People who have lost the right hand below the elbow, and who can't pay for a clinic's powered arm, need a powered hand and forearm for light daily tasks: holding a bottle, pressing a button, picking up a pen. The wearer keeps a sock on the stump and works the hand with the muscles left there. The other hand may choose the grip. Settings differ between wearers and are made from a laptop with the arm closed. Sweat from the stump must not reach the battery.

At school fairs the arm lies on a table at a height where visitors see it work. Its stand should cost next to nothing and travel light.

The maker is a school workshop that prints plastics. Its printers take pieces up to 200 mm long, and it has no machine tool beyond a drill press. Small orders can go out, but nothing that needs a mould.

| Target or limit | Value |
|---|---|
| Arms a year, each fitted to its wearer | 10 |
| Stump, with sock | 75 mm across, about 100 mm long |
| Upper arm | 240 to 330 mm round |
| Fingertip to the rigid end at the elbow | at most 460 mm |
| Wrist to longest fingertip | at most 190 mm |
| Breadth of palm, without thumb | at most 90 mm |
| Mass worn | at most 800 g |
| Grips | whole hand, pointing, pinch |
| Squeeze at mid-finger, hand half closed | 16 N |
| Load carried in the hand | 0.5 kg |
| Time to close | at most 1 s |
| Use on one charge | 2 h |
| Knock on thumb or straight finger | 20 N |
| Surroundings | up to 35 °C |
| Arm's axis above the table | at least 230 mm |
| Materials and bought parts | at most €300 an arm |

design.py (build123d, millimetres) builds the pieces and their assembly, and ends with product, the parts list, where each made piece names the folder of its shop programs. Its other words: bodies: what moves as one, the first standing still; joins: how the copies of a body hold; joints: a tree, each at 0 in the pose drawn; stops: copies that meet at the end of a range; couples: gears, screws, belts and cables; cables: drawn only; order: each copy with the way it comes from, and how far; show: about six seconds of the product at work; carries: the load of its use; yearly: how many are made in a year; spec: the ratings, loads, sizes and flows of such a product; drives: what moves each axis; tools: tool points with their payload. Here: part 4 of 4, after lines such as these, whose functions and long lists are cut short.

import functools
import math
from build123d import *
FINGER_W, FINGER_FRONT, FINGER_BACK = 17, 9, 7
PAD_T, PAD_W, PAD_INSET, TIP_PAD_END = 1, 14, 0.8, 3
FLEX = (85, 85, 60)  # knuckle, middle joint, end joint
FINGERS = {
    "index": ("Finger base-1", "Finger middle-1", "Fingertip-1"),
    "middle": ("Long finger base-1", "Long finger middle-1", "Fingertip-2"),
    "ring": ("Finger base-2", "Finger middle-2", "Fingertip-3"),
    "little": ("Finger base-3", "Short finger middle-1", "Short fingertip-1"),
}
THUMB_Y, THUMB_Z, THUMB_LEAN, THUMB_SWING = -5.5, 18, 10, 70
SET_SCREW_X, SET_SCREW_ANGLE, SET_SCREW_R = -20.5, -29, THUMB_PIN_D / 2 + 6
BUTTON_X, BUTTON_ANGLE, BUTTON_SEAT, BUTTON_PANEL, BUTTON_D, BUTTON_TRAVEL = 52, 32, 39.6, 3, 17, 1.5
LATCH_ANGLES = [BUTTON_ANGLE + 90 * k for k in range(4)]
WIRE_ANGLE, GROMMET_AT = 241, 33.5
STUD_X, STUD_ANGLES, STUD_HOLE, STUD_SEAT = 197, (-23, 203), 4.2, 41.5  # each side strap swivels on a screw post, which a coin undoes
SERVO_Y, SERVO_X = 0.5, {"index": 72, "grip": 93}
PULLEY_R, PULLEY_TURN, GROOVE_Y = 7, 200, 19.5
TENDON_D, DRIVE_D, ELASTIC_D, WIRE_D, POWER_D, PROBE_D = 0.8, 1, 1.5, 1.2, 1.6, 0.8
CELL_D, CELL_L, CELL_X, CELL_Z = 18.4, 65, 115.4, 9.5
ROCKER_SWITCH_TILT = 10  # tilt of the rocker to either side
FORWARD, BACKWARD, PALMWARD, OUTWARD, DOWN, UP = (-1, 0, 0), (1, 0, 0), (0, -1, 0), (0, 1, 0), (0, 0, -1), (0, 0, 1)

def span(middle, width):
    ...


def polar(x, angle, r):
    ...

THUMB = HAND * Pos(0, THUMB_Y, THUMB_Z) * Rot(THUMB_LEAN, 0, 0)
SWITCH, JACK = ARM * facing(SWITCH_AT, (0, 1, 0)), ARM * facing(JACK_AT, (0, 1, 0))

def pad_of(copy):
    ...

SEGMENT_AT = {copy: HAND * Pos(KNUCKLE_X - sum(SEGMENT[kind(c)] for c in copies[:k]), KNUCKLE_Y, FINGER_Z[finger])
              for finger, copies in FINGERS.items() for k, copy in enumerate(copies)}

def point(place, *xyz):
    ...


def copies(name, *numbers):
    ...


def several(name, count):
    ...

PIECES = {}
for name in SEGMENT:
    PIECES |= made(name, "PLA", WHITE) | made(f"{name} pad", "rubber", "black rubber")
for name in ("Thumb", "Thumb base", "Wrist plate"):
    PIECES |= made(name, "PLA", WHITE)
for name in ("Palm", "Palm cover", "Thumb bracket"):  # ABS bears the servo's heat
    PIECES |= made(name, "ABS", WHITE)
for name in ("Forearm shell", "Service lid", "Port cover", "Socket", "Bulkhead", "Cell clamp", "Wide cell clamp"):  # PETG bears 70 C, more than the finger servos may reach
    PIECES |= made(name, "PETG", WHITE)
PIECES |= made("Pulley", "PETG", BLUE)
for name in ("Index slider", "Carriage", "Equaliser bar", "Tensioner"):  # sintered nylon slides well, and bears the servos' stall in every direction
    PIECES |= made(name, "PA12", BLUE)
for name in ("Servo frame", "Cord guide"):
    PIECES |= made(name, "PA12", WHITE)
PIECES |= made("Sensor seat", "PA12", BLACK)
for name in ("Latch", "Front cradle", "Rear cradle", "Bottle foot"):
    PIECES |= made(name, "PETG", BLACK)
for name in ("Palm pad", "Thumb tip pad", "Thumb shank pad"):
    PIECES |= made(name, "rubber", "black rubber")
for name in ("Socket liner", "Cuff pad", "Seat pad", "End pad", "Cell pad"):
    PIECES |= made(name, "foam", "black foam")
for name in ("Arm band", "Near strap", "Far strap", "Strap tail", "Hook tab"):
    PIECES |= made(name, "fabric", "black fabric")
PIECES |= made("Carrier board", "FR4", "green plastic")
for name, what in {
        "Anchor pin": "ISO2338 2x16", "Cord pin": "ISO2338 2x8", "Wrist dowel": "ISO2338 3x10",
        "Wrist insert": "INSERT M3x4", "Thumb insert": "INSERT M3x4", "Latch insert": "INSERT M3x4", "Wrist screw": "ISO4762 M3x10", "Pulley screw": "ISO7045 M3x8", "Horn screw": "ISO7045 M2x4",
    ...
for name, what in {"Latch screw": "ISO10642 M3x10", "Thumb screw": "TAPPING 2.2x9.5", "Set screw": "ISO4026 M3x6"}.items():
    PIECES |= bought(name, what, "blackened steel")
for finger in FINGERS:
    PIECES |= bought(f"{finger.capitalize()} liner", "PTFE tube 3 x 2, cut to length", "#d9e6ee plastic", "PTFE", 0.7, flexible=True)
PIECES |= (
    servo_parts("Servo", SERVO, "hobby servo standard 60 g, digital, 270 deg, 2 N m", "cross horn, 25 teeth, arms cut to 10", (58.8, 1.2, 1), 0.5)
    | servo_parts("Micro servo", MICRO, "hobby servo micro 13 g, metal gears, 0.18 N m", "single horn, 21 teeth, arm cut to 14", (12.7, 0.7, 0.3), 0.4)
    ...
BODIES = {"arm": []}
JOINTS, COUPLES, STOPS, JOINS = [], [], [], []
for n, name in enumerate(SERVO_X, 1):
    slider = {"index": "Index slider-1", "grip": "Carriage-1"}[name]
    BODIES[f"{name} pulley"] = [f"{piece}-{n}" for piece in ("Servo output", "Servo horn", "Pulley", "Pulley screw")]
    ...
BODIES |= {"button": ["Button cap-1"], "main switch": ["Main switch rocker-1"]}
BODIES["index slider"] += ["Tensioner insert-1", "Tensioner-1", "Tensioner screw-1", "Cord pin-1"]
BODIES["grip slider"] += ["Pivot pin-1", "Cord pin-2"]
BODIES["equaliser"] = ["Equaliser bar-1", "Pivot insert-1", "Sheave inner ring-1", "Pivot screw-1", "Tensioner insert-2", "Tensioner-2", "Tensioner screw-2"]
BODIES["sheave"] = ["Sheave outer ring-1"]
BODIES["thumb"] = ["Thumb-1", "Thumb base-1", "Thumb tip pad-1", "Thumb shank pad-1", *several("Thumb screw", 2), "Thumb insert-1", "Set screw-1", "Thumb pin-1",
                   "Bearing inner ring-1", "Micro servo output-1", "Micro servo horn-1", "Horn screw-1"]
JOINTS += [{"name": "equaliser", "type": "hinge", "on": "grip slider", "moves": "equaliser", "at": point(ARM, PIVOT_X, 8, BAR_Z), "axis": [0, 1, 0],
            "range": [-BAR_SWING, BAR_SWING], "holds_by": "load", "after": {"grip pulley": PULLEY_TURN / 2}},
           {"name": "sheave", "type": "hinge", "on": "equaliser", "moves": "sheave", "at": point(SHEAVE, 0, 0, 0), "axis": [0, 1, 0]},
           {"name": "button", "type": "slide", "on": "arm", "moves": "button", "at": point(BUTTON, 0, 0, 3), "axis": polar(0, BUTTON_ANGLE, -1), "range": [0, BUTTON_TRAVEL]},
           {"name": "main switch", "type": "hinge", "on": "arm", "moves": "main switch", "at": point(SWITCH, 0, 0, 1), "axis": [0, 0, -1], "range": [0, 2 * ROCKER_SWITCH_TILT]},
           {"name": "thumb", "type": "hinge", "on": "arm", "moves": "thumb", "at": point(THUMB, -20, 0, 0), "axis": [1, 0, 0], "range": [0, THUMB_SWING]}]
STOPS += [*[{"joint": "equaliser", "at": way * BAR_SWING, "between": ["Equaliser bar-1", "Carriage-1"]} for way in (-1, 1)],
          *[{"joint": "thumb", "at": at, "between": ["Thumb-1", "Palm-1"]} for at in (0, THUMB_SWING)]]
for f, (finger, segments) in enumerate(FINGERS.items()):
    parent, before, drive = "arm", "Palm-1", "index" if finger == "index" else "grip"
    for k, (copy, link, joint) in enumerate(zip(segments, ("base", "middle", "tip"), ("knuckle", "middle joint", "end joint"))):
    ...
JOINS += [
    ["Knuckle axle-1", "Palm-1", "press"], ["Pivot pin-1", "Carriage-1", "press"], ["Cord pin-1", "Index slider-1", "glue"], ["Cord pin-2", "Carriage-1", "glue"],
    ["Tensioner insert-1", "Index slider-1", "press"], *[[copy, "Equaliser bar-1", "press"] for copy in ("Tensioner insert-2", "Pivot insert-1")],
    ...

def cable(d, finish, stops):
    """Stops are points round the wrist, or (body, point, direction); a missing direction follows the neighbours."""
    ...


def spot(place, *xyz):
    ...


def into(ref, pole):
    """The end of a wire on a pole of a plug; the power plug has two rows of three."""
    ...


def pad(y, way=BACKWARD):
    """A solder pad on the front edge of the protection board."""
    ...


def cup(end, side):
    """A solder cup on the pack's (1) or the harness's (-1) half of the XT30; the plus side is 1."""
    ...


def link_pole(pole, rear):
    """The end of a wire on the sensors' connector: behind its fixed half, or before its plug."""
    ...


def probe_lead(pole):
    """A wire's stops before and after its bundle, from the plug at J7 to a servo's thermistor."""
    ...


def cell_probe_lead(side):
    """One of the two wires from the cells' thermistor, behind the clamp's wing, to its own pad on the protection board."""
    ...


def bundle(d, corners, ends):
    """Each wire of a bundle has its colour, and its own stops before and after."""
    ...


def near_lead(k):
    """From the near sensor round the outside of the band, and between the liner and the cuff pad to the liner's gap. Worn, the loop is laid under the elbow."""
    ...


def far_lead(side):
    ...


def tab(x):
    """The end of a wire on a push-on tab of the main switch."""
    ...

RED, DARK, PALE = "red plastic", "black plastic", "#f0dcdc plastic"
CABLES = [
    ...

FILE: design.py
    *bundle(WIRE_D, [polar(x, WIRE_ANGLE, r) for x, r in ((158, 39), (146, 38.5), (134, GROMMET_AT), (129, GROMMET_AT), (124, GROMMET_AT))],
            [(PALE, before, [link_pole(pole, True)]) for before, pole in ((near_lead(0), 1), (near_lead(1), 2), (far_lead(1), 3), (far_lead(-1), 4))]),
    *bundle(WIRE_D, [(92, 15.5, -31), (78, 13, -33.5), (66, 8.5, -35), (54, 7, -34.5), (49.5, 2.6, -34.5), (54, -1.8, -35), (66, -3, -35.5), (78, -5.5, -35.5), (86, -6.5, -35),
                     (90.5, -11, -33.5), (86, -15.5, -32.5), (77, -16, -32), (68, -16, -29), (56.5, -20, -27), (52.5, -21.5, -25.5)],
            [(PALE, [link_pole(pole, False)], [into("J5", pole)]) for pole in (3, 4, 1, 2)]),
    *bundle(PROBE_D, [(36.6, -20, 12.5), (40.5, -18.5, 9.5), (48, -16.3, 9.5), (55.5, -17, 10), (58.8, -20.5, 10.5), (59.8, -25.5, 10.5), (64, -27.8, 10.5)], [probe_lead(pole) for pole in (4, 2, 3, 1)]),
    cable(POWER_D, RED, [(CELL_X, -33.6, -CELL_Z - 4), (109, -33.8, -12), (104.8, -32.5, -5), (104.5, -30, 10), (104.2, -24.5, 23), (106, -17.5, 29), pad(-16)]),
    cable(POWER_D, DARK, [(CELL_X, -33.6, CELL_Z + 3), (109.5, -33.7, 14), (106, -30.5, 19.5), (103.5, -22.5, 27), (102.5, -17, 30), (106, -12.8, 31), pad(-12)]),
    cable(WIRE_D, "blue plastic", [(CELL_X, 33.4, CELL_Z + 2), (108.5, 33.4, 11.5), (104.8, 29, 12.5), (104.6, 19, 15.5), (105, 14.7, 22), (105, 13, 28), (107.5, 8.5, 30.3), pad(7)]),
    *[cell_probe_lead(side) for side in span(0, PROBE_D)],
    cable(POWER_D, RED, [cup(1, 1), ("arm", (118.5, 24.5, 23.4), BACKWARD), (123.5, 21.6, 27.6), ("arm", (118.5, 18.5, 31.8), FORWARD), pad(16, FORWARD)]),
    cable(POWER_D, DARK, [cup(1, -1), ("arm", (120, 19.8, 23.4), BACKWARD), (125.3, 18.3, 28.5), ("arm", (120, 15, 33.3), FORWARD), pad(12, FORWARD)]),
    *bundle(POWER_D, [(85, 21, 26), (70.5, 17.5, 30.5), (53.5, 15, 30), (47.5, 7.5, 30.5), (53, 0.5, 34.5), (70.5, 1, 35), (76, -4, 36.5), (74.5, -13, 35.5), (55, -15.5, 31.5), (43, -17.5, 25), (40, -25, 19)],
            [(DARK, [cup(-1, -1)], [(39, -30, 14), (39, -31.5, 8.5), into("J1", 2)]), (RED, [cup(-1, 1)], [(40.5, -31.5, 14), (42, -31.5, 7.5), into("J1", 3)])]),
    *bundle(POWER_D, [(64, 16, -26), (60, 13, -28.5), (53, 12, -32), (37.5, 11.5, -33), (33.5, 3, -32.5), (39, -3.5, -33), (52.5, -7.5, -34), (58, -13.5, -34), (60, -23, -28), (60, -32.5, -16.5), (55, -33, -10)],
            [(RED, [tab(0)], [(47, -35, -0.5), (40, -32, 3), into("J1", 1)]), (RED, [tab(7)], [(46, -31, -1), into("J1", 6)]),
             (RED, [("arm", spot(JACK, 0.8, 0, -16), BACKWARD), (54.5, 24.2, -14), (65.5, 23, -19.5)], [(43, -32.5, -7), (38, -31, -3), into("J1", 4)]),
             (DARK, [("arm", spot(JACK, 0.8, 2.6, -16), BACKWARD), (55, 23.6, -16.3), (64, 21.5, -19.5)], [(47, -32.5, -3.5), (42.5, -30.5, -0.5), into("J1", 5)])]),
]


def put(names, way=None, travel=20, **more):
    step = {"put": [names] if isinstance(names, str) else names, **more}
    return {**step, "from": [round(v, 4) for v in way], "travel": travel} if way else step


def group(name, *steps):
    return {"group": name, "steps": list(steps)}


def finger_group(f, finger):
    base, middle, tip = FINGERS[finger]
    return group(finger, put(base), put(middle, FORWARD), put(f"Joint pin-{2 * f + 1}", UP), put(tip, FORWARD), put(f"Joint pin-{2 * f + 2}", UP),
                 put(f"Anchor pin-{f + 1}", UP), put([pad_of(copy) for copy in FINGERS[finger]], PALMWARD))


SET_SCREW_WAY = polar(0, SET_SCREW_ANGLE - THUMB_LEAN, 1)
# Machine screws and panel nuts get a threadlocker that suits plastics.
# The hand is strung before its cover goes on. Its tendons end in a loop and two knots, which pass the wrist and are drawn out through the lid's opening.
#   There the loop is laid round the sheave and the ends are tied to the spools; these go in with their tendons on, and an 8 mm nut driver winds the spools.
# The leads are plugged in while the frame stands 80 out of the shell. With the sheave and the spools unscrewed it comes out again as far, still plugged in.
# The two plugs at the split are joined only once the frame is screwed down, with the socket held 70 back.
# The thumb's pin slips in by hand, and its set screw holds it.
# The ends of each servo's turn, short of the stops, and each wearer's thresholds are set through the USB port.
ORDER = [
    *[finger_group(f, finger) for f, finger in enumerate(FINGERS)],
    group("thumb base", put("Thumb base-1"), put("Thumb insert-1", SET_SCREW_WAY)),
    group("thumb drive", put("Thumb bracket-1"), put(["Micro servo case-1", "Micro servo output-1"], PALMWARD), put(several("Micro servo screw", 2), BACKWARD, 50),
          put("Micro servo horn-1", BACKWARD, 35), put("Horn screw-1", BACKWARD, 35)),
    group("wrist", put("Wrist plate-1"), put(several("Wrist dowel", 2), BACKWARD)),
    group("shell", put("Forearm shell-1"), *[put(f"Latch insert-{n}", polar(0, angle, 1), 10) for n, angle in enumerate(LATCH_ANGLES, 1)]),
    group("drive", put("Servo frame-1"), put("@equaliser", BACKWARD, 100), put("@index slider", BACKWARD, 100),
          *[put([f"Servo case-{n}", f"Servo output-{n}"], OUTWARD, 50) for n in (1, 2)], put(several("Servo screw", 8), OUTWARD, 30),
          put("Cord guide-1", OUTWARD, 30), put(several("Guide screw", 2), OUTWARD, 30),
          put(several("Servo horn", 2), OUTWARD), put(several("Pulley", 2), OUTWARD), put(several("Pulley screw", 2), OUTWARD),
          put("@board", PALMWARD, 30), put(several("Board screw", 4), PALMWARD, 30), put(copies("Thermistor", 2, 3), PALMWARD)),
    group("lid", put("Service lid-1"), put(["Main switch housing-1", "Main switch rocker-1"], OUTWARD, 25), put(["Charging socket-1", "Charging socket contacts-1"], OUTWARD, 25),
          put("Charging socket nut-1", PALMWARD)),
    group("cells", put(several("Cell", 2)), put("Bridge strip-1", OUTWARD), put(several("End strip", 2), PALMWARD), put("Thermistor-1", FORWARD)),
    group("battery", put("Bulkhead-1"), put("Grommet-1", BACKWARD), put("Cell pad-1", FORWARD, 30), put("@cells", FORWARD, 30), put(["Cell clamp-1", "Wide cell clamp-1"], FORWARD), put(several("Clamp screw", 4), FORWARD),
          put("Protection board-1", FORWARD, 25), put(["Pack socket-1", "Pack plug-1"], FORWARD, 25), put(["Link socket-1", "Link plug-1"], FORWARD, 25), put("End pad-1", BACKWARD)),
    group("straps", put("Arm band-1"), put("Loop tape-1", BACKWARD, 30), put("Near strap-1", FORWARD, 30), put("Far strap-1", FORWARD, 30),
          put("Strap tail-1", PALMWARD), put("Hook tab-1", PALMWARD), put("Hook tape-1", OUTWARD)),
    group("socket", put("Socket-1"), put("@battery", FORWARD, 50), put("@straps", BACKWARD, 120),
          *[put(f"{name}-{n}", polar(0, angle, way)) for n, angle in enumerate(STUD_ANGLES, 1) for name, way in (("Strap screw", -1), ("Strap post", 1))],
          put("Socket liner-1", BACKWARD, 120), put(["Far sensor-1", "Far sensor plug-1"], path=[(0, -10, 0), (100, 0, 0)]), put(["Near sensor-1", "Near sensor plug-1"], BACKWARD, 100),
          put("Sensor seat-1", OUTWARD), put("Seat pad-1", OUTWARD), put("Cuff pad-1", UP, 80)),
    group("arm", put("Palm-1"), put(several("Wrist insert", 4), BACKWARD), put(["Bearing inner ring-1", "Bearing outer ring-1"], BACKWARD),
          put("@thumb drive", OUTWARD, 40), put("Bracket screw-1", OUTWARD), put("@thumb base", THUMB.z_axis.direction, 40), put("Thumb pin-1", BACKWARD, 37), put("Set screw-1", SET_SCREW_WAY),
          put("Thumb-1", THUMB.z_axis.direction, 45), put(several("Thumb screw", 2), -THUMB.y_axis.direction), put(["Thumb tip pad-1", "Thumb shank pad-1"], FORWARD, 30),
          *[put(f"@{finger}", FORWARD) for finger in FINGERS], put("Knuckle axle-1", DOWN, 80),
          put([f"{finger.capitalize()} liner-1" for finger in FINGERS], in_place="threaded"), put("Palm cover-1", OUTWARD), put(several("Cover screw", 2), OUTWARD), put("Palm pad-1", PALMWARD),
          put("@wrist", BACKWARD), put("@shell", BACKWARD), put(several("Wrist screw", 4), BACKWARD, 115),
          put(["Button body-1", "Button cap-1"], polar(0, BUTTON_ANGLE, 1), 25), put("Button nut-1", path=[polar(0, BUTTON_ANGLE, -20), (70, 0, 0)]),
          put("@drive", BACKWARD, 110), put(several("Frame screw", 2), BACKWARD),
          put(["Sheave inner ring-1", "Sheave outer ring-1"], OUTWARD, 30), put("Pivot screw-1", OUTWARD, 30), put(several("Tensioner", 2), OUTWARD, 30), put(several("Tensioner screw", 2), OUTWARD, 30),
          put("@socket", BACKWARD, 70),
          *[put(f"{name}-{n}", polar(0, angle, 1)) for n, angle in enumerate(LATCH_ANGLES, 1) for name in ("Latch", "Latch screw")],
          put("@lid", OUTWARD, 30), put(several("Lid screw", 2), OUTWARD), put("Port cover-1", DOWN), put("Port screw-1", DOWN)),
    put("Bottle foot-1"), put("Bottle foot-2", UP), put(several("Bottle", 2), UP), put("Front cradle-1", UP), put("Rear cradle-1", UP), put("@arm", UP, 100)]
ORDER[:0] = [
    group("index slider", put("Index slider-1"), put("Tensioner insert-1", OUTWARD), put("Cord pin-1", UP)),
    group("bar", put("Equaliser bar-1"), put(["Tensioner insert-2", "Pivot insert-1"], OUTWARD)),
    group("equaliser", put("Carriage-1"), put("Cord pin-2", UP), put("@bar", FORWARD), put("Pivot pin-1", OUTWARD, 25)),
    group("board", put("Carrier board-1"), put("Nano-1", PALMWARD), put(["Power socket-1", "Power plug-1"], PALMWARD), *[put([f"Servo socket-{n}", f"Servo plug-{n}"], PALMWARD) for n in (1, 2, 3)],
          put(["Sensor socket-1", "Sensor lead plug-1"], PALMWARD), put(["Button socket-1", "Button plug-1"], PALMWARD), put(["Probe socket-1", "Probe plug-1"], PALMWARD))]

product = {
    "name": ". ver 3 printed prosthetic arm",
    "yearly": 10,
    "pieces": PIECES,
    "bodies": BODIES,
    "joins": JOINS,
    "joints": JOINTS,
    "stops": STOPS,
    "couples": COUPLES,
    "drives": [  # at 5.5 V; rated: a third of the stall torque
        {"joint": "index pulley", "by": ["Servo case-1", "Servo output-1"], "rated": 0.5, "peak": 1.5, "speed": 300},
        {"joint": "grip pulley", "by": ["Servo case-2", "Servo output-2"], "rated": 0.5, "peak": 1.5, "speed": 300},
        {"joint": "thumb", "by": ["Micro servo case-1", "Micro servo output-1"], "rated": 0.06, "peak": 0.18, "speed": 600}],
    "tools": [{"on": "Long finger middle-1", "at": point(SEGMENT_AT["Long finger middle-1"], -12, -FINGER_FRONT - PAD_T, 0), "payload_kg": 0.5}],
    "cables": CABLES,
    "order": ORDER,
    "show": [
        {"move": {"main switch": 2 * ROCKER_SWITCH_TILT}, "seconds": 0.2},
        {"move": {"index pulley": PULLEY_TURN, "grip pulley": PULLEY_TURN}, "seconds": 1},
        {"move": {"thumb": 55}, "seconds": 0.5},
        {"move": {"thumb": 0, "button": BUTTON_TRAVEL}, "seconds": 0.5},
        {"move": {"index pulley": 0, "button": 0}, "seconds": 0.8},
        {"move": {"grip pulley": 0, "button": BUTTON_TRAVEL}, "seconds": 0.8},
        {"move": {"thumb": THUMB_SWING, "button": 0}, "seconds": 0.6},
        {"move": {"index pulley": 140, "grip pulley": 50}, "seconds": 1},
        {"move": {"index pulley": 0, "grip pulley": 0, "thumb": 0}, "seconds": 0.9}],
    "carries": [{"on": ["Palm-1"], "newtons": 5}],
    "spec": {
        "grams": 1860,  # my estimate: 700 worn, and 1,160 for the stand with its feet and full bottles; the stand tips at about 25 degrees sideways
        "size": [450, None, 348], "volts": 7.4, "run_hours": 2,
        # A squeeze of 16 N at the middle of the fingers, 42 from the knuckles, half from each servo. At its rated torque a servo pulls 71 N, of which 54 pass the
        # dovetail and the liner. A knuckle at 50 degrees has a tendon arm of 7.3 (5.2 open, 8.5 closed); less 20 N mm for each elastic, that is 9 N and 8 N.
        "work": [
            {"drive": f"{name} pulley", "by": "motor", "out": f"{finger} knuckle", "travel": FLEX[0], "newtons": 8 * 42, "rated": 500}
            for name, finger in (("index", "index"), ("grip", "middle"))],
        "loads": [  # the servos at stall, the squeeze on the thumb, and knocks on the thumb and the longest finger
            {"joint": "thumb", "newton_metres": 0.2}, *[{"joint": f"{name} pulley", "newton_metres": 1.5} for name in SERVO_X],
            {"on": "Thumb-1", "newtons": 16, "way": BACKWARD, "at": point(THUMB, -59, 0, 60)},
            *[{"on": "Thumb-1", "newtons": 20, "way": way, "at": point(THUMB, -50, 0, 60)} for way in (OUTWARD, PALMWARD)],
            *[{"on": "Fingertip-2", "newtons": 20, "way": way, "at": point(SEGMENT_AT["Fingertip-2"], -18, 0, 0)} for way in (DOWN, OUTWARD)]]},
}
